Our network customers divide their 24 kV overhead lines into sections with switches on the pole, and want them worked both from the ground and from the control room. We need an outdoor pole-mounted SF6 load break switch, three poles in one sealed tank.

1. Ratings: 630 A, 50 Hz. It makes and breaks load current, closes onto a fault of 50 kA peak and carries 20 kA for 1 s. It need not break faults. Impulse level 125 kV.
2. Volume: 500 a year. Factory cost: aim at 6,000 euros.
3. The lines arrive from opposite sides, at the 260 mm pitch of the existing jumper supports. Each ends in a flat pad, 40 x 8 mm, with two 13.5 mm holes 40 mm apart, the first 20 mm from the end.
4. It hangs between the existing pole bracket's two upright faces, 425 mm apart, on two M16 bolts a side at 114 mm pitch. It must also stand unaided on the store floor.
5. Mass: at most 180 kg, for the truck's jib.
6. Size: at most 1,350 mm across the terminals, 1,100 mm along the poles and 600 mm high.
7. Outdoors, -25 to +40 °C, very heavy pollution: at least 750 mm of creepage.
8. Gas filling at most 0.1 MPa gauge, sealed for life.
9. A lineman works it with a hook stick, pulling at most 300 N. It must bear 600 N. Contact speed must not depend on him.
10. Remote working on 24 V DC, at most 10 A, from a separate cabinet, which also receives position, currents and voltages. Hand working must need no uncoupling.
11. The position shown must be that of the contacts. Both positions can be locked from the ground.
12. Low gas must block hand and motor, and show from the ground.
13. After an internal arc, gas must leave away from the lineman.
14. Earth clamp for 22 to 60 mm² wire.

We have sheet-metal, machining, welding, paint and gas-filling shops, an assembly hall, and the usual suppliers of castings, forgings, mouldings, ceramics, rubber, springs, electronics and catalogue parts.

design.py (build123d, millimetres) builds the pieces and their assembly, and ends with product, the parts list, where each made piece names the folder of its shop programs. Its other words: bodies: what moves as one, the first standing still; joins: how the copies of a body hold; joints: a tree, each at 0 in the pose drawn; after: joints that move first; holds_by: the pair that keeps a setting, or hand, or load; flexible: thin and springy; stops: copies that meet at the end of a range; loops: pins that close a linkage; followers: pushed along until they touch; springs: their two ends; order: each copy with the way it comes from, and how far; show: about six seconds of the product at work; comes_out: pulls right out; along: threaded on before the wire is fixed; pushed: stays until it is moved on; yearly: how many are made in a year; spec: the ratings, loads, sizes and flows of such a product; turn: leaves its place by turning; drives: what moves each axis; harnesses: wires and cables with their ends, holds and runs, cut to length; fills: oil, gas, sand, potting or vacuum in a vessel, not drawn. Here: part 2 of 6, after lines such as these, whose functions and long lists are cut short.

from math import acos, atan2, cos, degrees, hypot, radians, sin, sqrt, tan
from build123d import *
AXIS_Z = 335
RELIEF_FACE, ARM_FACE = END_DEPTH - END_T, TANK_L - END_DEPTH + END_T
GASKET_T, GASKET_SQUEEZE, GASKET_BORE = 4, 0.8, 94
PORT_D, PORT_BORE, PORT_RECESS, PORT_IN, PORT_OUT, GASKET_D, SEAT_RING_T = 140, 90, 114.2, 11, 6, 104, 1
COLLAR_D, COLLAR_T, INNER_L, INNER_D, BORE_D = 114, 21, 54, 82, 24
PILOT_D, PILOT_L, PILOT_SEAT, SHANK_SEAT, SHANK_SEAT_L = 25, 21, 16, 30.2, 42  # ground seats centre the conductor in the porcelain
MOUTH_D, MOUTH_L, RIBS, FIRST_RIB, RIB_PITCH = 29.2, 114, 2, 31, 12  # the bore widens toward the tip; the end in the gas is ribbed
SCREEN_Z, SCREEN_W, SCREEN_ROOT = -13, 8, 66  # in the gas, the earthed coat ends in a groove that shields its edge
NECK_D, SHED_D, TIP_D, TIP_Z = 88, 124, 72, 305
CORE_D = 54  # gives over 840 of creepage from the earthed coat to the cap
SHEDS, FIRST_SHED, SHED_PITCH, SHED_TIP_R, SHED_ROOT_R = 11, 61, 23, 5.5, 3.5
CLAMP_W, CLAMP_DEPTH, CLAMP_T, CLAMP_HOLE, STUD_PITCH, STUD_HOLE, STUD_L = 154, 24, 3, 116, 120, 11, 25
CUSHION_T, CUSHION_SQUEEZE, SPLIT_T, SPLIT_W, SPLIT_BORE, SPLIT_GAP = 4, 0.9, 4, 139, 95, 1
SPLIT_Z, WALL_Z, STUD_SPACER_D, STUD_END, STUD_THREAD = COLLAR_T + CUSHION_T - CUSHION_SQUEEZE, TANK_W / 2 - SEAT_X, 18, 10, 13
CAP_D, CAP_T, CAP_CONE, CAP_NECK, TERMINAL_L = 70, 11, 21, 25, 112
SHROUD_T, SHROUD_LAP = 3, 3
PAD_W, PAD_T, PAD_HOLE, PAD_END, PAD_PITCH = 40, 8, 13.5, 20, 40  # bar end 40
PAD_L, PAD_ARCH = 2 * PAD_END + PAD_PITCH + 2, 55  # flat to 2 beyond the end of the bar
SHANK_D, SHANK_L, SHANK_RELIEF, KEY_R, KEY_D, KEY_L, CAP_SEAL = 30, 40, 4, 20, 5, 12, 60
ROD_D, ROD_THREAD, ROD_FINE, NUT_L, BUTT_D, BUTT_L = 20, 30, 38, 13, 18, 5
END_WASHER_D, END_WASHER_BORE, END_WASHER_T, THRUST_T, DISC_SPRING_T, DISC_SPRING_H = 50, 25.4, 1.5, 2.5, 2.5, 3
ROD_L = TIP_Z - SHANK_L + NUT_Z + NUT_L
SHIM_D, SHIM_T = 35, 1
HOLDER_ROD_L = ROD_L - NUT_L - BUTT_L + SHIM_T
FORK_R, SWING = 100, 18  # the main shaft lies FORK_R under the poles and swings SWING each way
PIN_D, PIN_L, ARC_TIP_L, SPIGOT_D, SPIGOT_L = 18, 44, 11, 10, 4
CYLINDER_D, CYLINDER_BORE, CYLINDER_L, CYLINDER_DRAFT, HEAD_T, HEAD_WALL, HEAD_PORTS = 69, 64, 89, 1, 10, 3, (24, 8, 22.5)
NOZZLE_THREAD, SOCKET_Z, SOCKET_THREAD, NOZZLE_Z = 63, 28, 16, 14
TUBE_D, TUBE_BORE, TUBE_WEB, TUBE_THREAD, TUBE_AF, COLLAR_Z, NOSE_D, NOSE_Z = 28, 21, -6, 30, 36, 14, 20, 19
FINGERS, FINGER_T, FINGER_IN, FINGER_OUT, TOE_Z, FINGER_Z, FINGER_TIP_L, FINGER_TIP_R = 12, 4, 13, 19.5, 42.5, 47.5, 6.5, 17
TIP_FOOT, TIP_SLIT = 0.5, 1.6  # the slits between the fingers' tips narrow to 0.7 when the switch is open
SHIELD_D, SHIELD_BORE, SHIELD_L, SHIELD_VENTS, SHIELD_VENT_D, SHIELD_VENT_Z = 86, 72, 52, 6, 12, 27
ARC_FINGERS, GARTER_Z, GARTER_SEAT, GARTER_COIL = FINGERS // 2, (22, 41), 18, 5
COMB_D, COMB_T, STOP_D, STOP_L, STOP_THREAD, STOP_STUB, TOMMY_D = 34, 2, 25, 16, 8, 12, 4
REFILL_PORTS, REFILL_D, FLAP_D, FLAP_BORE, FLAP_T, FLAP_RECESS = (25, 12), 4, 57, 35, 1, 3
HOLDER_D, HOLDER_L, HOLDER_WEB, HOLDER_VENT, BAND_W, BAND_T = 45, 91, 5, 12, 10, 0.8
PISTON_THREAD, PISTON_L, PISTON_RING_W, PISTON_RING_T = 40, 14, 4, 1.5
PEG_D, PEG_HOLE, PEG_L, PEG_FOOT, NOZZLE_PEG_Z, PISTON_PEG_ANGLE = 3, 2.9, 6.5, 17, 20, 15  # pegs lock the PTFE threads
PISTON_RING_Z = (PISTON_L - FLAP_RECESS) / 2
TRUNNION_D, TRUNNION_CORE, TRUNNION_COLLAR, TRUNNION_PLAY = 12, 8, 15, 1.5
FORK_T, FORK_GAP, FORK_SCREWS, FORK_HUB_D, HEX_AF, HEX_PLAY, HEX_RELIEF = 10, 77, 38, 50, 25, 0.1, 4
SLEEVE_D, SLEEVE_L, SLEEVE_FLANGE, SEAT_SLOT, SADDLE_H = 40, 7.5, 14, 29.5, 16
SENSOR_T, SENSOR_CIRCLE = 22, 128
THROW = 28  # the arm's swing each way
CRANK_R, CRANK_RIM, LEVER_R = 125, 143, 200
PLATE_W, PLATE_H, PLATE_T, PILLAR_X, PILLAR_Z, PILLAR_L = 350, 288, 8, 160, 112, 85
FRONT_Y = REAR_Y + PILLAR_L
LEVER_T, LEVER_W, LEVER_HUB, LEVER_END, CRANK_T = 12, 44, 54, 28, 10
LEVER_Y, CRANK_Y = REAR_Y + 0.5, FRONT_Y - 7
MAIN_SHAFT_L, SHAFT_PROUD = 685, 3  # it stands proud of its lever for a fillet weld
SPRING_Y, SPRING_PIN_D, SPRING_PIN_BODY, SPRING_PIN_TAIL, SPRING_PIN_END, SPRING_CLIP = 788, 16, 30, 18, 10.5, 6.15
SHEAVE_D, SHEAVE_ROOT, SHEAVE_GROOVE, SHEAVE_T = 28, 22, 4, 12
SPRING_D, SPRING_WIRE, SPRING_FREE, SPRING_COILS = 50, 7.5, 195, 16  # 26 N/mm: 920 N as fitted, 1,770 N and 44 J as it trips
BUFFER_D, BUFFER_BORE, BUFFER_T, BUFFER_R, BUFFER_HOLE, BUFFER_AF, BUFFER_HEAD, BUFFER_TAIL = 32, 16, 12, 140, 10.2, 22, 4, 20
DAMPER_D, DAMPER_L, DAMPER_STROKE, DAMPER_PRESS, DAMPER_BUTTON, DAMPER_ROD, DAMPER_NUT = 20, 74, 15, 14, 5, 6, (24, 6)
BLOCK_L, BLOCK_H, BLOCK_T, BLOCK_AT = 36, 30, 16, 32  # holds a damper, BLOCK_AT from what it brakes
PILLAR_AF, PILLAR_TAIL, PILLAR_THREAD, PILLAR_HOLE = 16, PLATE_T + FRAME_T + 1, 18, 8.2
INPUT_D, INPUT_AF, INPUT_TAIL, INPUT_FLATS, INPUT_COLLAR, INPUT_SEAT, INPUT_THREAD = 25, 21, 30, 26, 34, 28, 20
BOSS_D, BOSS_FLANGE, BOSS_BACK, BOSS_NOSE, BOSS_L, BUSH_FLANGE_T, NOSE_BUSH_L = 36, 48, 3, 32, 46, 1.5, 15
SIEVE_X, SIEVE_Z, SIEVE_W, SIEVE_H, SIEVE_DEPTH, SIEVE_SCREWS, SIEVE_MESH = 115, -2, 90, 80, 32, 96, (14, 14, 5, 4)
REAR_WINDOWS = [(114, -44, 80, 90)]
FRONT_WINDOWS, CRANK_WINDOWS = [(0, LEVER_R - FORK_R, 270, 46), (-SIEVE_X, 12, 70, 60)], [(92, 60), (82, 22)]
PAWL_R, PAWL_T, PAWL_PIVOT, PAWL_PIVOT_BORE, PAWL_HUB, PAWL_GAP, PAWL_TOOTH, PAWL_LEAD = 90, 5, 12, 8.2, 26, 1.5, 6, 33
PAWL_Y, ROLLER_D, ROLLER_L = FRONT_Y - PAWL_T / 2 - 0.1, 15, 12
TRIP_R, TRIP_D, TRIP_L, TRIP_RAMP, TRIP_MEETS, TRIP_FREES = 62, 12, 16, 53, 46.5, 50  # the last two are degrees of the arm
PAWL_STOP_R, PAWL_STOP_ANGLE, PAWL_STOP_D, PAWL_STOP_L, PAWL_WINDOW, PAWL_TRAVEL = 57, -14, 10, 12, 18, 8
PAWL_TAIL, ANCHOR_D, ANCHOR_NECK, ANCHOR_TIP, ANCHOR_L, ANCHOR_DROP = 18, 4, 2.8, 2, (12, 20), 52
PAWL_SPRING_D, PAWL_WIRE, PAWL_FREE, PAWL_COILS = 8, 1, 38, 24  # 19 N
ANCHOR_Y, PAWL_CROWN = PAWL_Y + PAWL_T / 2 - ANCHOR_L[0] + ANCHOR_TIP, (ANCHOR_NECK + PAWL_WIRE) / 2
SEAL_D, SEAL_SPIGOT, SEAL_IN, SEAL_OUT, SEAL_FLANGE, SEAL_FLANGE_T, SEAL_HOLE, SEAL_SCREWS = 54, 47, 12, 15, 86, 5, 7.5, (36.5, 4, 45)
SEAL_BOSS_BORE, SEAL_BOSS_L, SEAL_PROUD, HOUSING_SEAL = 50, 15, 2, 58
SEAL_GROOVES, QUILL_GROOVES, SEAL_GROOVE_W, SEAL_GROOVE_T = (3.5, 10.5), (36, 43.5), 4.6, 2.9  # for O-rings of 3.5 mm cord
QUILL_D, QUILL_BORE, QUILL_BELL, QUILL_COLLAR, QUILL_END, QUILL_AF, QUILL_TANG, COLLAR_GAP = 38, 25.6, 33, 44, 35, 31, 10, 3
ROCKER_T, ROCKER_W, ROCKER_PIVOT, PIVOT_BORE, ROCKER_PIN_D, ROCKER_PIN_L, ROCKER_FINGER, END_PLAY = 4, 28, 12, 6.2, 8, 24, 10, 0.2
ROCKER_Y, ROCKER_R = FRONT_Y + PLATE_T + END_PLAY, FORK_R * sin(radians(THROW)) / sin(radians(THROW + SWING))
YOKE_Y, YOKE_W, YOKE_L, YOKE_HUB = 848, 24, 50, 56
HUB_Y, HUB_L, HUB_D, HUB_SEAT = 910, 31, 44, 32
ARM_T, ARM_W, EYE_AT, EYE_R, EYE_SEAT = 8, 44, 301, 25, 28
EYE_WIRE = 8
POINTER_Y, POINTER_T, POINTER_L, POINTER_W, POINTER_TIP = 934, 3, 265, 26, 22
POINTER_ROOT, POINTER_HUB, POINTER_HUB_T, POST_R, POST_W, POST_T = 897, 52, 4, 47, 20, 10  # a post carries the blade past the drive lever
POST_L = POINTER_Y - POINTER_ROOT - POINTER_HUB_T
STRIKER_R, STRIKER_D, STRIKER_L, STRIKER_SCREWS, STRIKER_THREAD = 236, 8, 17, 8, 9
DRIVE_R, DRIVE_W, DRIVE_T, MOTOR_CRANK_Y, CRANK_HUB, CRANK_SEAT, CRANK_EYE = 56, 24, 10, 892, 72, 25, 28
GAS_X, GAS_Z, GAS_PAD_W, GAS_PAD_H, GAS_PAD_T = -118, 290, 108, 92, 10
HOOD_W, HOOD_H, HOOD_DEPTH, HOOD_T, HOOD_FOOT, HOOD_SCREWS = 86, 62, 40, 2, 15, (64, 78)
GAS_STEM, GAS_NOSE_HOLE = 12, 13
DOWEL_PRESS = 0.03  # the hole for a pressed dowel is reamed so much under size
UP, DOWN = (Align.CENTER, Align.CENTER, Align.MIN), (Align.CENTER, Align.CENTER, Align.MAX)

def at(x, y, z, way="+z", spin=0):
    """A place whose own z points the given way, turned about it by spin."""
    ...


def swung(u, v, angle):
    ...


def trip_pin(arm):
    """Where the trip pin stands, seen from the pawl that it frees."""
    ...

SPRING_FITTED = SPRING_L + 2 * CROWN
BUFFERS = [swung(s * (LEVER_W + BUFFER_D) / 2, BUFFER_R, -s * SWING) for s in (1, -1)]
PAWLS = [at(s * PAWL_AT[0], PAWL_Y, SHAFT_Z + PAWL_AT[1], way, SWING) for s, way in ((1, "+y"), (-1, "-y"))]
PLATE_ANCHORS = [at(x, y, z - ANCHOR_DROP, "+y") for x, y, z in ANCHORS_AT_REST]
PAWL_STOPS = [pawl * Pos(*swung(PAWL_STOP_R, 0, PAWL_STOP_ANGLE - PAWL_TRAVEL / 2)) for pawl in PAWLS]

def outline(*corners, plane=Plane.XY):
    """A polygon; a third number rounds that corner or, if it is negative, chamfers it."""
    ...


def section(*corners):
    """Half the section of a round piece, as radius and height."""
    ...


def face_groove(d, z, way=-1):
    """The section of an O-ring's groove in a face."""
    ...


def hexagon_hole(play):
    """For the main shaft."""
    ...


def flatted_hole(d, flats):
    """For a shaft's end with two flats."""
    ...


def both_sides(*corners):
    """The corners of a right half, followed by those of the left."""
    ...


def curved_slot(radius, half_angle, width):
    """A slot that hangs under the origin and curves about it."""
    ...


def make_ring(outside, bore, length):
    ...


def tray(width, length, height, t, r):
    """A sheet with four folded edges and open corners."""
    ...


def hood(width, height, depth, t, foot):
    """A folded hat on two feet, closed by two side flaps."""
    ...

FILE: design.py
# ---------------------------------------------------------------- bushings

def make_insulator():
    """Two conducting coats keep the voltage in the porcelain and out of the gaps round rod, port ring and split plates. The end washer joins
    the one in the bore to the rod; the cushions earth the other, which runs from the screen groove's far lip over collar and neck to the first shed."""
    tip, root = SHED_D / 2 - SHED_TIP_R, CORE_D / 2 + SHED_ROOT_R
    slope = acos((SHED_TIP_R + SHED_ROOT_R) / hypot(tip - root, SHED_PITCH / 2)) - atan2(tip - root, SHED_PITCH / 2)
    s, c = sin(slope), cos(slope)
    with BuildPart() as p:
        with BuildSketch(Plane.XZ):  # sheds
            with BuildLine():
                first = FIRST_SHED - SHED_PITCH / 2 + SHED_ROOT_R
                last = (root, first)
                for k in range(SHEDS):
                    z = FIRST_SHED + k * SHED_PITCH
                    under, over = ((tip + SHED_TIP_R * s, z + way * SHED_TIP_R * c) for way in (-1, 1))
                    Line(last, under)
                    ThreePointArc(under, (SHED_D / 2, z), over)
                    if k < SHEDS - 1:
                        start, last = ((root - SHED_ROOT_R * s, z + SHED_PITCH / 2 + way * SHED_ROOT_R * c) for way in (-1, 1))
                        Line(over, start)
                        ThreePointArc(start, (CORE_D / 2, z + SHED_PITCH / 2), last)
                Polyline(over, (CORE_D / 2, TIP_Z - 2), (20, TIP_Z - 2), (20, first), (root, first))
            make_face()
        revolve(axis=Axis.Z)
        revolve(section((PILOT_D / 2, -INNER_L), (INNER_D / 2, -INNER_L, 4), (INNER_D / 2, 0, 2), (COLLAR_D / 2, 0, 1.5), (COLLAR_D / 2, COLLAR_T, 1.5),
                        (NECK_D / 2, COLLAR_T, 3), (NECK_D / 2, FIRST_SHED), (25, FIRST_SHED), (25, z), (TIP_D / 2, z), (TIP_D / 2, TIP_Z, 1.5),
                        (SHANK_SEAT / 2, TIP_Z), (SHANK_SEAT / 2, TIP_Z - SHANK_SEAT_L), (MOUTH_D / 2, TIP_Z - SHANK_SEAT_L), (MOUTH_D / 2, TIP_Z - MOUTH_L, 2),
                        (BORE_D / 2, TIP_Z - MOUTH_L), (BORE_D / 2, PILOT_SEAT - INNER_L), (PILOT_D / 2, PILOT_SEAT - INNER_L)), Axis.Z)
        with Locations(*[(0, 0, -FIRST_RIB - k * RIB_PITCH) for k in range(RIBS)]):
            Torus(INNER_D / 2 - 0.5, 3.5, mode=Mode.SUBTRACT)  # ribs in the gas
        with BuildSketch(Plane.XZ):
            SlotCenterPoint((INNER_D / 2, SCREEN_Z), ((SCREEN_ROOT + SCREEN_W) / 2, SCREEN_Z), SCREEN_W)  # screen groove
        revolve(axis=Axis.Z, mode=Mode.SUBTRACT)
        for d, low, high, radius in ((INNER_D, 5 - INNER_L, -5, 1.5), (NECK_D, COLLAR_T + 5, FIRST_SHED, SHED_ROOT_R)):  # the grooves' lips; the first shed's root
            rings = p.edges().filter_by(GeomType.CIRCLE).filter_by_position(Axis.Z, low, high)
            fillet([ring for ring in rings if abs(2 * ring.radius - d) < 0.1], radius)
        with BuildSketch(Plane.XY.offset(TIP_Z)):
            for turn in (0, 90):
                SlotCenterToCenter(2 * KEY_R + 1, 6, rotation=turn)  # key the terminal
        extrude(amount=-7, mode=Mode.SUBTRACT)
    return p.part


def terminal_wedge():
    root = TERMINAL_L - PAD_L
    return section(*both_sides((CAP_D, 0), (CAP_D, root - 7), (CAP_NECK / 2 + 1, root - 7), (PAD_T / 2 - 1, root + 0.7)))


def terminal_head(draft=0):
    """Cap, neck and pad; the round neck is flattened into the pad."""
    neck, root = CAP_NECK / 2, TERMINAL_L - PAD_L
    with BuildPart() as p:
        revolve(section((0, 0), (CAP_D / 2, 0), (CAP_D / 2, CAP_T, 2), (neck, CAP_CONE, 3), (neck, root + 2), (0, root + 2)), Axis.Z)
        extrude(terminal_wedge(), CAP_D, both=True, mode=Mode.INTERSECT)
        with BuildSketch(Plane.YZ) as pad:
            add(outline(*both_sides((neck - 2, root - 6), (PAD_W / 2, root + 1, 9), (PAD_W / 2, TERMINAL_L + 1))))
            with Locations((0, TERMINAL_L - PAD_ARCH)):
                Circle(PAD_ARCH, mode=Mode.INTERSECT)
            fillet(pad.vertices().group_by(Axis.Y)[-1], 3)
        extrude(amount=PAD_T / 2, both=True, taper=draft)
    return p.part


def make_terminal():
    with BuildPart() as p:
        add(terminal_head())
        revolve(section((0, -SHANK_L), (SHANK_D / 2, -SHANK_L, -1), (SHANK_D / 2, 0), (0, 0)), Axis.Z)
        with BuildSketch(Plane.YZ):
            with Locations((0, TERMINAL_L - PAD_END), (0, TERMINAL_L - PAD_END - PAD_PITCH)):
                Circle(PAD_HOLE / 2)
        extrude(amount=PAD_T, both=True, mode=Mode.SUBTRACT)
        revolve(face_groove(CAP_SEAL, 0, 1), Axis.Z, mode=Mode.SUBTRACT)
        with Locations((0, 0, -SHANK_L)):
            Hole(8, ROD_THREAD + 3)  # M16
            Hole(8.25, SHANK_RELIEF)  # clears the rod's run-out
        with PolarLocations(KEY_R, 2):
            Hole(KEY_D / 2, KEY_L / 2 + 1.5)  # key pins
    return p.part


def make_shroud():  # glued over the cap's rim and onto the porcelain; its slot passes the pad
    cap, tip, neck, glue = CAP_D / 2, TIP_D / 2, CAP_NECK / 2, 0.3
    with BuildPart() as p:
        revolve(section((cap, 0), (tip, 0), (tip, -SHROUD_LAP), (tip + SHROUD_T, -SHROUD_LAP), (tip + SHROUD_T, CAP_T + 2, 3), (neck, CAP_CONE + SHROUD_T),
                        (neck, CAP_CONE + glue), (cap, CAP_T + glue)), Axis.Z)
        with BuildSketch():
            SlotOverall(PAD_W + 3, CAP_NECK + 4, rotation=90)
        extrude(amount=TERMINAL_L, mode=Mode.SUBTRACT)
    return p.part


def make_clamp_plate():
    with BuildPart() as p:
        add(tray(CLAMP_W, CLAMP_W, CLAMP_DEPTH, CLAMP_T, 4))
        Hole(CLAMP_HOLE / 2)
        with GridLocations(STUD_PITCH, STUD_PITCH, 2, 2):
            Hole(STUD_HOLE / 2)
    return p.part


def make_split_plate():  # two lie between clamp plate and collar
    with BuildPart() as p:
        with BuildSketch():
            RectangleRounded(SPLIT_W, SPLIT_W, 9)
            Circle(SPLIT_BORE / 2, mode=Mode.SUBTRACT)
        extrude(amount=SPLIT_T)
        with GridLocations(STUD_PITCH, STUD_PITCH, 2, 2):
            Hole(STUD_HOLE / 2)
        split(bisect_by=Plane.XZ.offset(-SPLIT_GAP / 2), keep=Keep.BOTTOM)
    return p.part


def make_cushion():  # conducting EPDM of 80 Shore A; a pair earths the porcelain's coat and presses the collar on its seat with about 13 kN
    with BuildPart() as p:
        add(make_ring(COLLAR_D, SPLIT_BORE, CUSHION_T))
        split(bisect_by=Plane.XZ.offset(-SPLIT_GAP / 2), keep=Keep.BOTTOM)
    return p.part


def make_port_gasket():
    return make_ring(GASKET_D, GASKET_BORE, GASKET_T)


def make_seat_ring():  # the porcelain's collar lands on it, outside the gasket
    return make_ring(COLLAR_D, GASKET_D, SEAT_RING_T)


def make_stud_spacer(stock=0):  # welded to the shell and faced with the collar's seat; the nut is tightened on it, which sets the cushions' squeeze
    length = SPLIT_Z - WALL_Z + stock
    with BuildPart() as p:
        Cylinder(STUD_SPACER_D / 2, length, align=UP)
        with Locations((0, 0, length)):
            Hole(5, STUD_THREAD + stock)  # M10, blind
    return p.part


def make_holder_shim():  # a pack of 0.5 to 1.5, picked in steps of 0.1 to leave the disc spring DISC_SPRING_H high within 0.05
    return make_ring(SHIM_D, PILOT_D, SHIM_T)


def make_thrust_washer():
    return make_ring(END_WASHER_D, END_WASHER_BORE, THRUST_T)


def make_disc_spring():  # DIN 2093, 3.9 high when free; clamps the porcelain with 7 kN, and with 5 when the rod is hot
    bore, r = END_WASHER_BORE / 2, END_WASHER_D / 2
    with BuildPart() as p:
        revolve(section((bore, DISC_SPRING_H - DISC_SPRING_T), (r, 0), (r, DISC_SPRING_T), (bore, DISC_SPRING_H)), Axis.Z)
    return p.part


def make_end_washer():  # soft, to bed on the porcelain; through its gap the bore is evacuated and filled with gas
    with BuildPart() as p:
        add(make_ring(END_WASHER_D, END_WASHER_BORE, END_WASHER_T))
        Box(END_WASHER_D, 3, END_WASHER_T, align=(Align.MIN, Align.CENTER, Align.MIN), mode=Mode.SUBTRACT)
    return p.part


def conductor(length):
    """M16 into the terminal, on which its shoulder butts; M20 x 1.5 in the gas."""
    r = ROD_D / 2
    with BuildPart() as p:
        revolve(section((0, -length), (r, -length, -1), (r, 0), (8, 0), (8, ROD_THREAD, -1.5), (0, ROD_THREAD)), Axis.Z)
    return p.part


def make_holder_rod():  # the holder is tightened onto its silvered end face with 60 N m, and that face carries the current
    with BuildPart() as p:
        add(conductor(HOLDER_ROD_L))
        with Locations((0, 0, -HOLDER_ROD_L)):
            Cylinder(BUTT_D / 2, BUTT_L, align=DOWN)
    return p.part


def make_contact_rod():  # ends as the fixed contact
    with BuildPart() as p:
        add(conductor(ROD_L))
        with Locations((0, 0, -ROD_L)):
            Cylinder(PIN_D / 2, PIN_L, align=DOWN)
            Cylinder(SPIGOT_D / 2 - 0.05, PIN_L + SPIGOT_L, align=DOWN)
        chamfer(p.edges().sort_by(Axis.Z)[0], 0.6)
    return p.part


def make_arcing_tip():
    r = SPIGOT_D / 2
    with BuildPart() as p:
        revolve(section((r, 0, -0.3), (PIN_D / 2, 0), (PIN_D / 2, ARC_TIP_L, 6), (0, ARC_TIP_L), (0, SPIGOT_L + 0.1), (r, SPIGOT_L + 0.1)), Axis.Z)
    return p.part


def make_contact_nut():  # M20 x 1.5; its pilot centres the rod in the porcelain, and its cup shields the fixed contact: 9.5 kV/mm at 125 kV
    bore, pilot, r, cup, floor = ROD_D / 2, PILOT_D / 2 - 0.05, SHIELD_D / 2, SHIELD_BORE / 2, NUT_L - 1
    lip = (r - cup) / 2 - 0.1
    with BuildPart() as p:
        revolve(section((bore, -PILOT_L), (pilot, -PILOT_L, -0.8), (pilot, 0), (r, 0, 16), (r, SHIELD_L, lip), (cup, SHIELD_L, lip), (cup, floor, 8), (bore, floor)), Axis.Z)
        with Locations((0, 0, SHIELD_VENT_Z)), PolarLocations(cup, SHIELD_VENTS):
            Cylinder(SHIELD_VENT_D / 2, cup, rotation=(0, 90, 0), mode=Mode.SUBTRACT)  # let the blast out, and take a hook spanner
    return p.part


def make_sensor_ring():  # current transformers and voltage sensors have the same case
    with BuildPart() as p:
        revolve(section((PORT_BORE / 2, 0), (PORT_D / 2, 0), (PORT_D / 2, SENSOR_T, 1), (PORT_BORE / 2, SENSOR_T, 6)), Axis.Z)
        with PolarLocations(SENSOR_CIRCLE / 2, 2):
            Hole(2.75)
        with Locations((0, -PORT_D / 2, SENSOR_T / 2)):
            Box(20, 12, 14)  # lead outlet
    return p.part


# ---------------------------------------------------------------- interrupters

def peg_hole(foot, z, angle):
    """A radial hole from the radius foot outward, drilled through both pieces once they are screwed home."""
    with BuildPart() as p:
        with Locations(Rot(0, 0, angle) * at(foot, 0, z, "+x")):
            Cylinder(PEG_HOLE / 2, CYLINDER_D / 2, align=UP)
            Cone(0, PEG_HOLE / 2, PEG_HOLE / 2 / tan(radians(59)), align=DOWN)  # the drill's point
    return p.part


def make_peg():
    with BuildPart() as p:
        Cylinder(PEG_D / 2, PEG_L, align=UP)
    return p.part


def make_contact_holder():  # takes the current from the sliding tube and carries the piston on M40 x 1.5
    r, bore, neck, seat, flap = HOLDER_D / 2, TUBE_D / 2 + 0.1, HOLDER_L - PISTON_L, PISTON_THREAD / 2, HOLDER_L - FLAP_RECESS
    pilot, core, run_out = PILOT_D / 2 - 0.05, ROD_D / 2 - 0.75, 2.5 - BUTT_L
    with BuildPart() as p:
        revolve(section((0, 0), (core, 0), (core, run_out), (ROD_D / 2, run_out), (ROD_D / 2, -PILOT_L), (pilot, -PILOT_L, -0.8), (pilot, 0),
                        (r, 0, 2), (r, neck), (seat - 1.2, neck), (seat - 1.2, neck + 3.15), (seat, neck + 3.15), (seat, flap, -0.8),
                        (FLAP_BORE / 2, flap), (FLAP_BORE / 2, flap + FLAP_T + 0.1), (seat - 1.2, flap + FLAP_T + 0.1), (seat - 1.2, HOLDER_L, -0.5),
                        (bore, HOLDER_L, -0.8), (bore, HOLDER_WEB), (0, HOLDER_WEB)), Axis.Z)
        with Locations((0, 0, HOLDER_L - PISTON_L / 2)):
            Cylinder(TUBE_D / 2 + BAND_T - 0.2, BAND_W + 0.2, mode=Mode.SUBTRACT)  # contact band
        with Locations((0, 0, HOLDER_WEB + 8)):
            Cylinder(HOLDER_VENT / 2, HOLDER_D, rotation=(90, 0, 0), mode=Mode.SUBTRACT)  # vents, and a hold for the tommy bar
        add(peg_hole(PEG_FOOT, neck + PISTON_RING_Z, PISTON_PEG_ANGLE), mode=Mode.SUBTRACT)
    return p.part


def make_contact_band():  # a strip rolled into its groove; the louvres press on the contact tube
    with BuildPart() as p:
        add(make_ring(TUBE_D + 2 * BAND_T - 0.4, TUBE_D - 0.4, BAND_W))
        with Locations((TUBE_D / 2, 0)):
            Box(4, 1.5, BAND_W, align=UP, mode=Mode.SUBTRACT)
    return p.part


def make_piston():  # M40 x 1.5
    r, bore, recess, seat = CYLINDER_BORE / 2 - 0.2, PISTON_THREAD / 2, FLAP_D / 2 + 0.5, PISTON_L - FLAP_RECESS
    near, far, root = PISTON_RING_Z - PISTON_RING_W / 2 - 0.1, PISTON_RING_Z + PISTON_RING_W / 2 + 0.1, CYLINDER_BORE / 2 - PISTON_RING_T - 0.1
    with BuildPart() as p:
        revolve(section((bore, 0), (r, 0, -0.5), (r, near), (root, near), (root, far), (r, far), (r, PISTON_L, -1), (recess, PISTON_L), (recess, seat), (bore, seat)), Axis.Z)
        with PolarLocations(*REFILL_PORTS):
            Hole(REFILL_D / 2)
        add(peg_hole(PEG_FOOT, PISTON_RING_Z, PISTON_PEG_ANGLE), mode=Mode.SUBTRACT)
    return p.part


def make_piston_seal():  # a slit PTFE ring; only the puffer's own pressure presses it on the bore
    with BuildPart() as p:
        add(make_ring(CYLINDER_BORE, CYLINDER_BORE - 2 * PISTON_RING_T, PISTON_RING_W))
        with Locations((-CYLINDER_BORE / 2, 0, PISTON_RING_W / 2)):
            Box(6, 1, 3 * PISTON_RING_W, rotation=(45, 0, 0), mode=Mode.SUBTRACT)
    return p.part


def make_refill_flap():  # shuts the piston's ports as the puffer blows, and lifts to refill it as the switch closes
    return make_ring(FLAP_D, FLAP_BORE, FLAP_T)


def cylinder_moulding(turned):
    """The puffer cylinder as moulded, or with its bore and threads turned."""
    r, bore, hub, socket, lean = CYLINDER_D / 2, CYLINDER_BORE / 2, TUBE_THREAD / 2, NOZZLE_THREAD / 2, tan(radians(CYLINDER_DRAFT))
    root, run_out, pin, collar, tip = socket - 0.8, SOCKET_Z - SOCKET_THREAD, TRUNNION_D / 2, FORK_GAP / 2 - TRUNNION_PLAY, FORK_GAP / 2 + FORK_T + TRUNNION_PLAY
    web, core = HEAD_T - HEAD_WALL, bore - 0.15 - CYLINDER_L * lean
    head = [(core - web * lean, web, 1), (hub + 3.2, web, 1), (hub + 3, 0)]
    if turned:
        inside = [(bore + 0.8, -CYLINDER_L), (bore, 3 - CYLINDER_L), (bore, -2), (core + 0.5 * lean, -0.5), *head, (hub, 0), (hub, HEAD_T)]
        mouth = [(root - (SOCKET_THREAD + 1) * lean, run_out - 1), (socket, run_out), (socket, SOCKET_Z)]
    else:
        inside = [(bore - 0.15, -CYLINDER_L), *head, (hub - 0.75, 0), (hub - 0.75 - HEAD_T * lean, HEAD_T)]
        mouth = [(root, SOCKET_Z)]
    with BuildPart() as p:
        revolve(outline(*both_sides((tip, 0), (tip, pin - (tip - collar) * lean), (collar, pin, 0.8), (collar, TRUNNION_COLLAR / 2), (bore - 2, TRUNNION_COLLAR / 2 + 0.5))), Axis.X)  # trunnions
        Cylinder(bore + 1, 4 * TRUNNION_COLLAR, mode=Mode.SUBTRACT)
        revolve(section(*inside, (root - (SOCKET_Z - HEAD_T) * lean, HEAD_T, 1), *mouth, (r, SOCKET_Z), (r, -CYLINDER_L)), Axis.Z)
        fillet(p.edges().filter_by(GeomType.BSPLINE), 1)
        with PolarLocations(bore + 1.5, 2):
            Cone(TRUNNION_CORE / 2 - 0.4, TRUNNION_CORE / 2, 18, rotation=(0, 90, 0), align=UP, mode=Mode.SUBTRACT)
        with PolarLocations(*HEAD_PORTS):
            Hole(3)  # gas to the nozzle
    return p.part


def make_puffer_cylinder():  # M30 x 1.5 for the contact tube, M63 x 1.5 for the nozzle
    with BuildPart() as p:
        add(cylinder_moulding(turned=True))
        add(peg_hole(PEG_FOOT, NOZZLE_PEG_Z, 90), mode=Mode.SUBTRACT)
    return p.part


def make_contact_tube():  # carries the tulip on its nose; it is blind, so that all the gas goes through the nozzle
    r, bore, seat = TUBE_D / 2, TUBE_BORE / 2, TUBE_THREAD / 2
    with BuildPart() as p:
        revolve(section((bore, 1 - CYLINDER_L), (r - 1, 1 - CYLINDER_L), (r, 3 - CYLINDER_L), (r, 0), (seat, 1), (seat, HEAD_T - 2.5), (seat - 1.2, HEAD_T - 2.5),
                        (seat - 1.2, HEAD_T), (FINGER_OUT, HEAD_T), (FINGER_OUT, COLLAR_Z, 1), (NOSE_D / 2, COLLAR_Z), (NOSE_D / 2, NOSE_Z), (0, NOSE_Z),
                        (0, TUBE_WEB), (bore, TUBE_WEB)), Axis.Z)
        with Locations((0, 0, NOSE_Z)):
            Hole(STOP_THREAD / 2, STOP_STUB + 1)  # M8
        Box(TUBE_AF, 50, 2 * CYLINDER_L, mode=Mode.INTERSECT)  # spanner flats
    return p.part


def make_contact_finger():  # two garter springs press its heel on the tube's nose and its toe on the fixed pin, with 21 N each
    heel, toe, back, front, notch = NOSE_D / 2, PIN_D / 2, COLLAR_Z + END_PLAY, NOSE_Z - END_PLAY, GARTER_COIL / 2 + 0.5
    with BuildPart() as p:
        with BuildSketch() as blank:
            add(outline((heel, back, 1), (FINGER_OUT, back, 2), (FINGER_OUT, FINGER_Z, FINGER_OUT - FINGER_TIP_R), (toe, FINGER_Z, 1), (toe, TOE_Z, 2),
                        (FINGER_IN, TOE_Z + toe - FINGER_IN, 2), (FINGER_IN, front, 1), (heel, front, 1)))
            with Locations(*[(GARTER_SEAT + notch, z) for z in GARTER_Z]):
                Circle(notch, mode=Mode.SUBTRACT)
            fillet(blank.vertices().filter_by(lambda v: v.X > GARTER_SEAT + 1 and any(abs(v.Y - z) < notch for z in GARTER_Z)), 1)
        extrude(amount=FINGER_T)
    return p.part


def make_finger_tip():  # on every second finger; the six close to a smooth crown that shields the fingers, meets the pin first and leaves it last
    toe, half = PIN_D / 2 + 0.05, 180 / ARC_FINGERS
    with BuildPart() as p:
        revolve(section((toe, TIP_FOOT), (FINGER_OUT, TIP_FOOT, 0.8), (FINGER_OUT, FINGER_TIP_L, 5), (toe, FINGER_TIP_L, 3.5)), Axis.Z)
        with BuildSketch():
            with Locations((TIP_SLIT / 2 / sin(radians(half)), 0)):
                Polygon((0, 0), swung(2 * FINGER_OUT, 0, -half), swung(2 * FINGER_OUT, 0, half), align=None)
        extrude(amount=FINGER_TIP_L, mode=Mode.INTERSECT)
        with Locations((FINGER_TIP_R, 0)):
            Box(FINGER_TIP_R - PIN_D / 2 - 1, FINGER_T, TIP_FOOT, align=(Align.MAX, Align.CENTER, Align.MIN))  # brazed on; it keeps the tip off the next fingers
    return p.part


def make_finger_comb():  # spaces the fingers and holds their heels
    with BuildPart() as p:
        add(make_ring(COMB_D, STOP_THREAD + 0.2, COMB_T))
        with PolarLocations(FINGER_IN - 0.7, FINGERS):
            Box(COMB_D, FINGER_T + 0.3, COMB_T, align=(Align.MIN, Align.CENTER, Align.MIN), mode=Mode.SUBTRACT)
    return p.part


def make_finger_stop():  # M8; it clamps the comb, and the fingers rest on it while the switch is open
    r, stub, bore = STOP_D / 2, STOP_THREAD / 2, PIN_D / 2 + 1
    with BuildPart() as p:
        revolve(section((0, -STOP_STUB), (stub, -STOP_STUB, -0.8), (stub, -COMB_T), (stub - 1, -COMB_T), (stub - 1, 0), (r, 0, -0.5), (r, STOP_L, 1), (bore, STOP_L),
                        (bore, 3), (0, 3)), Axis.Z)
        with Locations((0, 0, STOP_L / 2)):
            Cylinder(TOMMY_D / 2, STOP_D, rotation=(90, 0, 0), mode=Mode.SUBTRACT)
    return p.part


def make_garter_spring():
    return make_o_ring(hypot(2 * GARTER_SEAT, FINGER_T) - 0.04, GARTER_COIL)


def make_nozzle():  # M63 x 1.5
    throat, seat = PIN_D / 2 + 1, NOZZLE_THREAD / 2
    with BuildPart() as p:
        revolve(section((27.5, NOZZLE_Z), (seat, NOZZLE_Z, -1.5), (seat, SOCKET_Z - 4.15), (seat - 1.2, SOCKET_Z - 4.15), (seat - 1.2, SOCKET_Z), (seat + 2.5, SOCKET_Z),
                        (seat + 2.5, 50, 10), (19, 80, 2), (14, 80), (throat, 70, 5), (throat, 66, 4), (27.5, 53, 8)), Axis.Z)
        add(peg_hole(PEG_FOOT, NOZZLE_PEG_Z, 90), mode=Mode.SUBTRACT)
    return p.part


def make_fork():
    top = FORK_R + 18
    with BuildPart() as p:
        extrude(outline(*both_sides((30, -28, 24), (18, top, 5))), FORK_T, dir=(0, 0, 1))
        with BuildSketch():
            add(hexagon_hole(HEX_PLAY))
            with PolarLocations(HEX_AF / sqrt(3), 6, 30):
                Circle(HEX_RELIEF / 2)
            with Locations((0, top)):
                SlotCenterToCenter(2 * (top - FORK_R + 1), TRUNNION_D + 0.3, rotation=90)
        extrude(amount=FORK_T, mode=Mode.SUBTRACT)
        with GridLocations(FORK_SCREWS, 0, 2, 1):
            Hole(2.75)
    return p.part


def make_fork_hub():
    r, end = FORK_HUB_D / 2, FORK_GAP / 2
    with BuildPart() as p:
        revolve(section((0, -end), (r, -end, -1), (r, end, -1), (0, end)), Axis.Z)
        extrude(hexagon_hole(HEX_PLAY), end, both=True, mode=Mode.SUBTRACT)
        with Locations((0, 0, -end), (0, 0, end)), GridLocations(FORK_SCREWS, 0, 2, 1):
            Hole(2.5, 13)  # M5
        Cylinder(4, r, rotation=(0, -90, 0), align=UP, mode=Mode.SUBTRACT)  # M8
    return p.part


def make_shaft_sleeve():  # a round journal on the hexagon shaft
    r = SLEEVE_D / 2 - 0.05
    with BuildPart() as p:
        revolve(section((0, -SLEEVE_FLANGE), (24.5, -SLEEVE_FLANGE, -1), (24.5, 0, -0.5), (r, 0), (r, SLEEVE_L, -0.8), (0, SLEEVE_L)), Axis.Z)
        extrude(hexagon_hole(HEX_PLAY), SLEEVE_FLANGE, both=True, mode=Mode.SUBTRACT)
        with Locations((0, 0, -SLEEVE_FLANGE / 2)):
            Cylinder(4, 30, rotation=(0, -90, 0), align=UP, mode=Mode.SUBTRACT)  # M8
    return p.part


def make_main_shaft():
    with BuildPart() as p:
        add(hexagon(HEX_AF, MAIN_SHAFT_L), rotation=(0, 0, 30))
    return p.part


# ---------------------------------------------------------------- spring toggle

def make_output_lever():
    with BuildPart() as p:
        with BuildSketch():
            add(outline(*both_sides((LEVER_W / 2, 0), (LEVER_W / 2, BUFFER_R + 10, 40), (LEVER_END / 2 - 3, LEVER_R + LEVER_END / 2, 12))))
            Circle(LEVER_HUB / 2)
            add(hexagon_hole(2 * HEX_PLAY), mode=Mode.SUBTRACT)
        extrude(amount=LEVER_T)
        with Locations((0, LEVER_R)):
            Hole(SPRING_PIN_TAIL / 2)
    return p.part


def make_input_crank():  # its wing has a hole for the gas lock in each position, and its horn carries the trip pin
    rim, horn = CRANK_RIM, TRIP_R + 14
    with BuildPart() as p:
        with BuildSketch():
            add(outline((28, 0, 60), (12, horn, 13), (-12, horn, 13), (-22, 30, 10), (-rim, 34), (-rim, -rim), (18, -rim)))
            Circle(rim, mode=Mode.INTERSECT)
            with Locations(*[swung(-r, 0, a) for r, a in CRANK_WINDOWS]):
                Circle(22, mode=Mode.SUBTRACT)
            add(flatted_hole(INPUT_TAIL, INPUT_FLATS), mode=Mode.SUBTRACT)
        extrude(amount=CRANK_T, dir=(0, 0, 1))
        with Locations((0, -CRANK_R)):
            Hole(SPRING_PIN_TAIL / 2)
        with Locations((0, TRIP_R)):
            Hole((TRIP_D - DOWEL_PRESS) / 2)
        with Locations(*[swung(GAS_X, GAS_Z - AXIS_Z, a) for a in (THROW, -THROW)]):
            Hole(GAS_NOSE_HOLE / 2)
    return p.part


def spring_pin(tail, reach, end, *finger):
    """Welded in by its tail; the spring's sheave turns between its shoulder and a clip."""
    r, body, run = SPRING_PIN_TAIL / 2 - 0.02, SPRING_PIN_BODY / 2, SPRING_PIN_D / 2 - 0.05
    shoulder, clip = reach - SPRING_CLIP, reach + SPRING_CLIP
    with BuildPart() as p:
        revolve(section((0, -tail), (r, -tail, -0.8), (r, 0), (body, 0), (body, shoulder), (run, shoulder), (run, clip), (6, clip), (6, clip + 1.35), (run, clip + 1.35),
                        (run, end, -0.8), *(finger or [(0, end)])), Axis.Z)
    return p.part


def make_crank_pin():  # its tail runs through the front plate's slot to the arm's dampers
    reach = CRANK_Y - CRANK_T - SPRING_Y
    return spring_pin(FRONT_Y + PLATE_T + BLOCK_H / 2 + 4 - CRANK_Y + CRANK_T, reach, reach + SPRING_PIN_END)


def make_lever_pin():  # its finger carries the pawls' roller and reaches through the front plate to the rocker
    reach, end, clip, tip = (y - LEVER_Y - LEVER_T for y in (SPRING_Y, PAWL_Y - ROLLER_L / 2, PAWL_Y + ROLLER_L / 2 + END_PLAY, ROCKER_Y + ROCKER_T + 3))
    r = ROCKER_FINGER / 2 - 0.025
    return spring_pin(LEVER_T, reach, end, (r, end), (r, clip), (4, clip), (4, clip + 1.1), (r, clip + 1.1), (r, tip, -1), (0, tip))


def make_toggle_spring():  # pulls; its two hooks slip sideways over the sheaves' rims and lie in their grooves
    r = (SPRING_D - SPRING_WIRE) / 2
    with BuildPart() as p:
        with BuildLine(Plane.XZ) as hook:
            Line((r - 0.1, 2 * r), (r - 0.1, r))
            CenterArc((0, r), r - 0.1, 0, -225)
        with BuildSketch(Plane((r - 0.1, 0, 2 * r))):
            Circle(SPRING_WIRE / 2 - 0.15)
        sweep(path=hook.wire())
        add(Pos(0, 0, SPRING_FITTED) * Rot(0, 180, 0) * p.part)
        with Locations((0, 0, 2 * r)):
            add(make_ring(SPRING_D, SPRING_D - 2 * SPRING_WIRE, SPRING_FITTED - 4 * r))  # the coils
        Cylinder(SPRING_D, SPRING_FITTED, align=UP, mode=Mode.INTERSECT)  # the crowns end at the wire's centre
    return p.part


def make_spring_sheave():
    with BuildPart() as p:
        Cylinder(SHEAVE_D / 2, SHEAVE_T)
        Torus(SHEAVE_ROOT / 2 + SHEAVE_GROOVE, SHEAVE_GROOVE, mode=Mode.SUBTRACT)
        Hole(SPRING_PIN_D / 2)
    return p.part

def make_pawl():  # the roller pulls on its tooth in line with the pivot, and rides in over the tooth's back; the trip pin presses its ramp down
    hub, tooth, throat = PAWL_HUB / 2, PAWL_R + ROLLER_D / 2 + PAWL_GAP, -ROLLER_D / 2 - 2.5
    foot, heel, top = (trip_pin(TRIP_MEETS) + Vector(swung(along, -TRIP_D / 2 - under, -TRIP_RAMP)) for along, under in ((6, 0), (6, 8), (-28, 0)))
    beak = Vector(tooth, PAWL_TOOTH) + Vector(swung(37, 0, -PAWL_LEAD))
    with BuildPart() as p:
        extrude(outline((-PAWL_TAIL - 7, 7, 6), (-PAWL_TAIL - 7, -7, 6), (0, -hub, 30), (heel.X, heel.Y, 3), (foot.X, foot.Y, 2), (top.X, top.Y, 5), (beak.X, beak.Y, 2),
                        (tooth, PAWL_TOOTH, 1.5), (tooth, throat, 3), (PAWL_R - 12, throat, 5), (PAWL_R - 22, 2, 6), (0, hub, 30)), PAWL_T / 2, both=True)
        Hole(PAWL_PIVOT / 2)
        with Locations(swung(PAWL_STOP_R, 0, PAWL_STOP_ANGLE)):
            Hole(PAWL_WINDOW / 2)  # the stop pin stands in it
        with Locations((-PAWL_TAIL, 0)):
            Hole(ANCHOR_D / 2)
    return p.part


def make_pawl_pivot():
    return make_ring(PAWL_PIVOT - 0.06, PAWL_PIVOT_BORE, PAWL_T + END_PLAY)


def make_pawl_spring():  # pulls; its hooks lie in the necks of two anchors
    return make_ring(PAWL_SPRING_D, PAWL_SPRING_D - 2 * PAWL_WIRE, ANCHOR_DROP + 2 * PAWL_CROWN)


def mechanism_plate(blank, windows):
    with BuildPart() as p:
        with BuildSketch():
            add(blank)
            for u, v, w, h in windows:
                with Locations((u, v)):
                    RectangleRounded(w, h, 20, mode=Mode.SUBTRACT)
        extrude(amount=PLATE_T, dir=(0, 0, 1))
        with GridLocations(2 * PILLAR_X, 2 * PILLAR_Z, 2, 2):
            Hole(PILLAR_HOLE / 2)
    return p.part


def make_rear_plate():  # one on each side of the output lever; its nose lies behind the lever's hub and keeps the main shaft in its seats
    w, h, nose = PLATE_W / 2, PILLAR_Z + 15, SEAT_SLOT / 2 + 2
    blank = outline((w, -h, 15), (w, h, 15), (w - 28, h, 15), (94, 104, 10), (67, 25, 30), (42, 12 - FORK_R, 12), (nose, 8 - FORK_R, 3), (nose, -10 - FORK_R, 3), (w - 30, -h, 30))
    with BuildPart() as p:
        add(mechanism_plate(blank, REAR_WINDOWS))
        with Locations((0, -FORK_R)), Locations(BUFFERS[0]):
            Hole(BUFFER_HOLE / 2)
    return p.part


def make_front_plate():  # the ends of the curved slot stop the arm
    with BuildPart() as p:
        add(mechanism_plate(outline(*both_sides((PLATE_W / 2, -PLATE_H / 2, 35), (PLATE_W / 2, PLATE_H / 2, 35))), FRONT_WINDOWS))
        Hole(BOSS_D / 2)
        extrude(curved_slot(CRANK_R, THROW - 0.1, SPRING_PIN_TAIL + 0.5), PLATE_T, both=True, mode=Mode.SUBTRACT)
        with Locations((GAS_X, GAS_Z - AXIS_Z)):
            Hole(GAS_NOSE_HOLE / 2)
        with Locations((0, -FORK_R)):
            Hole(3)  # M6, the rocker's pivot
        with Locations((SIEVE_X, SIEVE_Z)), GridLocations(0, SIEVE_SCREWS, 1, 2):
            Hole(2.5)  # M5
        for d, places in ((8, PAWLS), (PAWL_STOP_D, PAWL_STOPS), (ANCHOR_D, PLATE_ANCHORS)):  # M8 for the pawls' pivots
            with Locations(*[(place.position.X, place.position.Z - AXIS_Z) for place in places]):
                Hole(d / 2)
    return p.part


def make_bearing_boss():  # holds both bushes of the input shaft in one bore; the yoke turns on its nose
    bore, seat, nose, shoulder = INPUT_SEAT / 2, BOSS_D / 2 - 0.03, BOSS_NOSE / 2, YOKE_Y - END_PLAY - FRONT_Y
    with BuildPart() as p:
        revolve(section((bore, -BOSS_BACK, -0.5), (BOSS_FLANGE / 2, -BOSS_BACK), (BOSS_FLANGE / 2, 0), (seat, 0), (seat, shoulder, -0.3), (nose, shoulder),
                        (nose, BOSS_L, -0.5), (bore, BOSS_L, -0.5)), Axis.Z)
    return p.part


def make_pillar():  # M8 at both ends
    with BuildPart() as p:
        add(hexagon(PILLAR_AF, PILLAR_L))
        Cylinder(4, PILLAR_TAIL, align=DOWN)
        chamfer(p.edges().sort_by(Axis.Z)[0], 0.8)
        with Locations((0, 0, PILLAR_L)):
            Hole(4, PILLAR_THREAD)
    return p.part


def make_buffer():
    return make_ring(BUFFER_D, BUFFER_BORE, BUFFER_T)


def make_buffer_stud():  # M10
    with BuildPart() as p:
        with Locations((0, 0, BUFFER_T)):
            add(hexagon(BUFFER_AF, BUFFER_HEAD))
        Cylinder(BUFFER_BORE / 2, BUFFER_T, align=UP)
        Cylinder(5, BUFFER_TAIL, align=DOWN)
        chamfer(p.edges().sort_by(Axis.Z)[0], 1)
    return p.part


def make_damper_block():
    with BuildPart() as p:
        Box(BLOCK_L, BLOCK_H, BLOCK_T)
        Hole(DAMPER_D / 2)  # M20 x 1.5
    return p.part


def make_damper_case():  # brakes the main shaft (40 J at most) or the arm (7 J; 44 if it is let go just before the trip) ahead of its stop
    r, bore, depth = DAMPER_D / 2, DAMPER_ROD / 2 + 0.03, DAMPER_STROKE + 12
    with BuildPart() as p:
        revolve(section((bore, 0), (r, 0, -0.8), (r, DAMPER_L, -0.8), (0, DAMPER_L), (0, depth), (bore, depth)), Axis.Z)
        with Locations((0, 0, DAMPER_L)), PolarLocations(r, 2):
            Box(2, DAMPER_D, 8, align=DOWN, mode=Mode.SUBTRACT)  # spanner flats
    return p.part


def make_damper_rod():
    r, end = DAMPER_ROD / 2, DAMPER_BUTTON + DAMPER_STROKE + 10
    with BuildPart() as p:
        revolve(section((0, 0), (2 * r, 0, 1), (2 * r, DAMPER_BUTTON), (r, DAMPER_BUTTON), (r, end), (0, end)), Axis.Z)
    return p.part


def make_damper_nut():
    with BuildPart() as p:
        add(hexagon(*DAMPER_NUT))
        Hole(DAMPER_D / 2)
    return p.part


def make_input_shaft():  # two flats key it in the crank, and it is welded in the large chamfer
    r, tail, shoulder, end = INPUT_D / 2 - 0.04, INPUT_TAIL / 2 - 0.02, HUB_Y - CRANK_Y, HUB_Y + HUB_L - 0.5 - CRANK_Y
    thrust = FRONT_Y - BOSS_BACK - BUSH_FLANGE_T - END_PLAY - CRANK_Y
    with BuildPart() as p:
        revolve(section((0, -CRANK_T), (tail, -CRANK_T, -4), (tail, 0), (INPUT_COLLAR / 2, 0), (INPUT_COLLAR / 2, thrust), (r, thrust),
                        (r, shoulder - 2), (r - 0.7, shoulder), (0, shoulder)), Axis.Z)  # lead-in for the seals
        with PolarLocations(INPUT_FLATS, 2):
            Box(INPUT_FLATS, INPUT_TAIL, CRANK_T, align=DOWN, mode=Mode.SUBTRACT)
        with BuildSketch(Plane.XY.offset(shoulder)):
            RegularPolygon((INPUT_AF - 0.05) / 2, 6, major_radius=False, rotation=30)
            Circle(11.5, mode=Mode.INTERSECT)
        extrude(amount=end - shoulder)
        with Locations((0, 0, end)):
            Hole(4, INPUT_THREAD)  # M8
    return p.part


def make_sieve_cage():
    with BuildPart() as p:
        add(hood(SIEVE_W, SIEVE_H, SIEVE_DEPTH, HOOD_T, HOOD_FOOT))
        with GridLocations(*SIEVE_MESH):
            Hole(4)
        with GridLocations(0, SIEVE_SCREWS, 1, 2):
            Hole(2.75)
    return p.part


def make_sieve_bag():
    with BuildPart() as p:
        Box(SIEVE_W - 2 * HOOD_T, SIEVE_H - 2 * HOOD_T, SIEVE_DEPTH - HOOD_T, align=UP)
        fillet(p.edges(), 8)
    return p.part


# ---------------------------------------------------------------- pointer drive

def make_rocker():  # pivots in line with the main shaft and reaches round the input shaft
    w, top, gap = ROCKER_W / 2, LEVER_R + 10, BOSS_D + 6
    bow = swung(0, FORK_R, SWING)[0] - gap / 2 - 20
    with BuildPart() as p:
        with BuildSketch():
            add(outline((w, -w, 12), (w, top, 3), (-w, top, 3), (-w, FORK_R + 65, 20), (bow, FORK_R + 15, 20), (bow, FORK_R - 28, 20), (-w / 2, -w, 12)))
            with Locations(Rot(0, 0, 180)):
                add(curved_slot(FORK_R, SWING, gap), mode=Mode.SUBTRACT)
            SlotCenterPoint((0, top), (0, LEVER_R - 2), ROCKER_FINGER + 0.2, mode=Mode.SUBTRACT)
        extrude(amount=ROCKER_T, dir=(0, 0, 1))
        Hole(ROCKER_PIVOT / 2)
        with Locations((0, ROCKER_R)):
            Hole(ROCKER_PIN_D / 2)
    return p.part


def make_rocker_pivot():
    return make_ring(ROCKER_PIVOT - 0.1, PIVOT_BORE, ROCKER_T + 2 * END_PLAY)


def make_yoke():  # the rocker's pin runs in its slot, and the quill's tangs plug into its notches
    with BuildPart() as p:
        with BuildSketch():
            Circle(YOKE_HUB / 2)
            with Locations((0, -YOKE_L / 2)):
                RectangleRounded(YOKE_W, YOKE_L, 3)
            SlotCenterPoint((0, -YOKE_L), (0, ROCKER_R - FORK_R + 2), ROCKER_PIN_D + 0.2, mode=Mode.SUBTRACT)
            Circle(BOSS_NOSE / 2 + 0.15, mode=Mode.SUBTRACT)
            Rectangle(QUILL_COLLAR + 1.5, QUILL_TANG + 0.2, mode=Mode.SUBTRACT)
        extrude(amount=ROCKER_T)
    return p.part


def quill_blank():
    bore, bell, r, end, collar = QUILL_BORE / 2, QUILL_BELL / 2, QUILL_D / 2 - 0.04, QUILL_END / 2, QUILL_COLLAR / 2
    neck, floor, pointer, length = (y - YOKE_Y for y in (ARM_FACE + SEAL_PROUD - SEAL_IN - COLLAR_GAP, FRONT_Y + BOSS_L + 1.5, POINTER_ROOT, HUB_Y - END_PLAY))
    with BuildPart() as p:
        revolve(section((bell, 0, -0.5), (collar, 0, -1), (collar, neck, -0.5), (r, neck), (r, pointer - 2), (r - 0.7, pointer), (end, pointer), (end, length, -0.5),
                        (bore, length, -0.5), (bore, floor, -0.8), (bell, floor)), Axis.Z)
        with Locations(*[(0, 0, z) for z in QUILL_GROOVES]):
            Cylinder(INPUT_D / 2 + SEAL_GROOVE_T, SEAL_GROOVE_W, mode=Mode.SUBTRACT)
    return p.part


def make_quill():  # runs in the seal housing, clear of the input shaft and its boss; two O-rings in its bore, M35 x 1.5 for the pointer; its collar keeps it in
    with BuildPart() as p:
        add(quill_blank())
        with Locations((0, 0, POINTER_ROOT - YOKE_Y)), PolarLocations(QUILL_AF, 2):
            Box(QUILL_AF, QUILL_END, HUB_Y - POINTER_ROOT, align=UP, mode=Mode.SUBTRACT)  # flats
        with GridLocations(0, QUILL_TANG + QUILL_COLLAR, 1, 2):
            Box(QUILL_COLLAR, QUILL_COLLAR, ROCKER_T + END_PLAY, align=UP, mode=Mode.SUBTRACT)  # leaves two tangs
    return p.part


def make_quill_nut():  # DIN 981 KM 7
    with BuildPart() as p:
        revolve(section((QUILL_END / 2, 0), (22, 0), (26, 2), (26, 8), (QUILL_END / 2, 8)), Axis.Z)
        with PolarLocations(26, 4):
            Box(4, 5, 8, align=UP, mode=Mode.SUBTRACT)
    return p.part


def make_seal_boss():
    bore, r = SEAL_BOSS_BORE / 2, SEAL_FLANGE / 2
    with BuildPart() as p:
        revolve(section((bore, -SEAL_BOSS_L), (r, -SEAL_BOSS_L, -1), (r, 0, -0.5), (bore, 0, -0.5)), Axis.Z)
        revolve(face_groove(HOUSING_SEAL, 0), Axis.Z, mode=Mode.SUBTRACT)
        with PolarLocations(*SEAL_SCREWS):
            Hole(2.5, 10.5)  # M5, blind
    return p.part


def make_seal_housing():
    """Bearing of the quill, with two O-rings. It is centred on the shaft after the tank is welded, and comes off with the quill and all four rings."""
    bore, spigot, r, flange = QUILL_D / 2, SEAL_SPIGOT / 2, SEAL_D / 2, SEAL_FLANGE / 2
    with BuildPart() as p:
        revolve(section((bore, -SEAL_IN, -0.5), (spigot, -SEAL_IN, -1), (spigot, 0), (flange, 0), (flange, SEAL_FLANGE_T, -0.5), (r, SEAL_FLANGE_T), (r, SEAL_OUT, -2),
                        (bore, SEAL_OUT, -0.5)), Axis.Z)
        with Locations(*[(0, 0, z) for z in SEAL_GROOVES]):
            Cylinder(bore + SEAL_GROOVE_T, SEAL_GROOVE_W, mode=Mode.SUBTRACT)
        with PolarLocations(*SEAL_SCREWS):
            Hole(SEAL_HOLE / 2)  # 1.25 of float each way
    return p.part


# ---------------------------------------------------------------- operating arm and indicator

def make_arm():
    w, end, seat = ARM_W / 2, EYE_AT - EYE_R, EYE_SEAT / 2
    with BuildPart() as p:
        bar = outline(*both_sides((end - 22, -w, 25), (end - 10, -seat, 6), (end + 2, -seat), (end + 2, seat), (end - 12, seat, 4), (end - 16, w + 4, 9), (end - 40, w + 4, 5),
                                  (end - 40, 12, 3), (end - 30, 10, 3), (end - 32, -2, 7), (end - 76, -2, 10), (end - 84, w, 5)))  # a hook at each end
        extrude(bar, ARM_T, dir=(0, 0, 1))
        Hole(4.5)
        with GridLocations(2 * EYE_AT, 0, 2, 1):
            Hole(EYE_R + EYE_WIRE / 2)
    return p.part


def make_arm_eye():
    with BuildPart() as p:
        Torus(EYE_R, EYE_WIRE / 2)
    return p.part


def make_arm_hub():
    seat, r = HUB_SEAT / 2 - 0.1, HUB_D / 2
    with BuildPart() as p:
        revolve(section((0, 0), (seat, 0, -0.5), (seat, DRIVE_T), (r, DRIVE_T, -0.5), (r, HUB_L, -2), (0, HUB_L)), Axis.Z)
        with BuildSketch():
            RegularPolygon(INPUT_AF / 2, 6, major_radius=False, rotation=30)
        extrude(amount=HUB_L, mode=Mode.SUBTRACT)
    return p.part


def make_pointer():
    """Its origin lies on the arm's axis, in the blade's outer face."""
    w = POINTER_W / 2
    with BuildPart() as p:
        with BuildSketch():
            add(outline((0, -POINTER_L), *both_sides((w, POINTER_TIP - POINTER_L), (w, -POINTER_HUB / 2 - 1.5, 3))))
            with Locations((0, -STRIKER_R)), GridLocations(STRIKER_SCREWS, 0, 2, 1):
                SlotCenterToCenter(2.5, 3.3, rotation=90, mode=Mode.SUBTRACT)  # sets the position switches' travel
        extrude(amount=POINTER_T, dir=(0, 0, 1))
    return p.part


def make_pointer_post():
    with BuildPart() as p:
        Box(POST_W, POST_T, POST_L, align=UP)
    return p.part


def make_pointer_hub():
    with BuildPart() as p:
        with BuildSketch():
            Circle(POINTER_HUB / 2)
            RectangleRounded(POINTER_W, POST_R + POST_T, 3, align=(Align.CENTER, Align.MAX))
            add(flatted_hole(QUILL_END, QUILL_AF), mode=Mode.SUBTRACT)
        extrude(amount=POINTER_HUB_T)
    return p.part


def make_striker():  # reaches through the indicator plate and slides along the seesaw's bow
    with BuildPart() as p:
        with BuildSketch():
            SlotCenterToCenter(STRIKER_SCREWS, STRIKER_D)
        extrude(amount=STRIKER_L)
        with GridLocations(STRIKER_SCREWS, 0, 2, 1):
            Hole(1.5, STRIKER_THREAD)  # M3
    return p.part
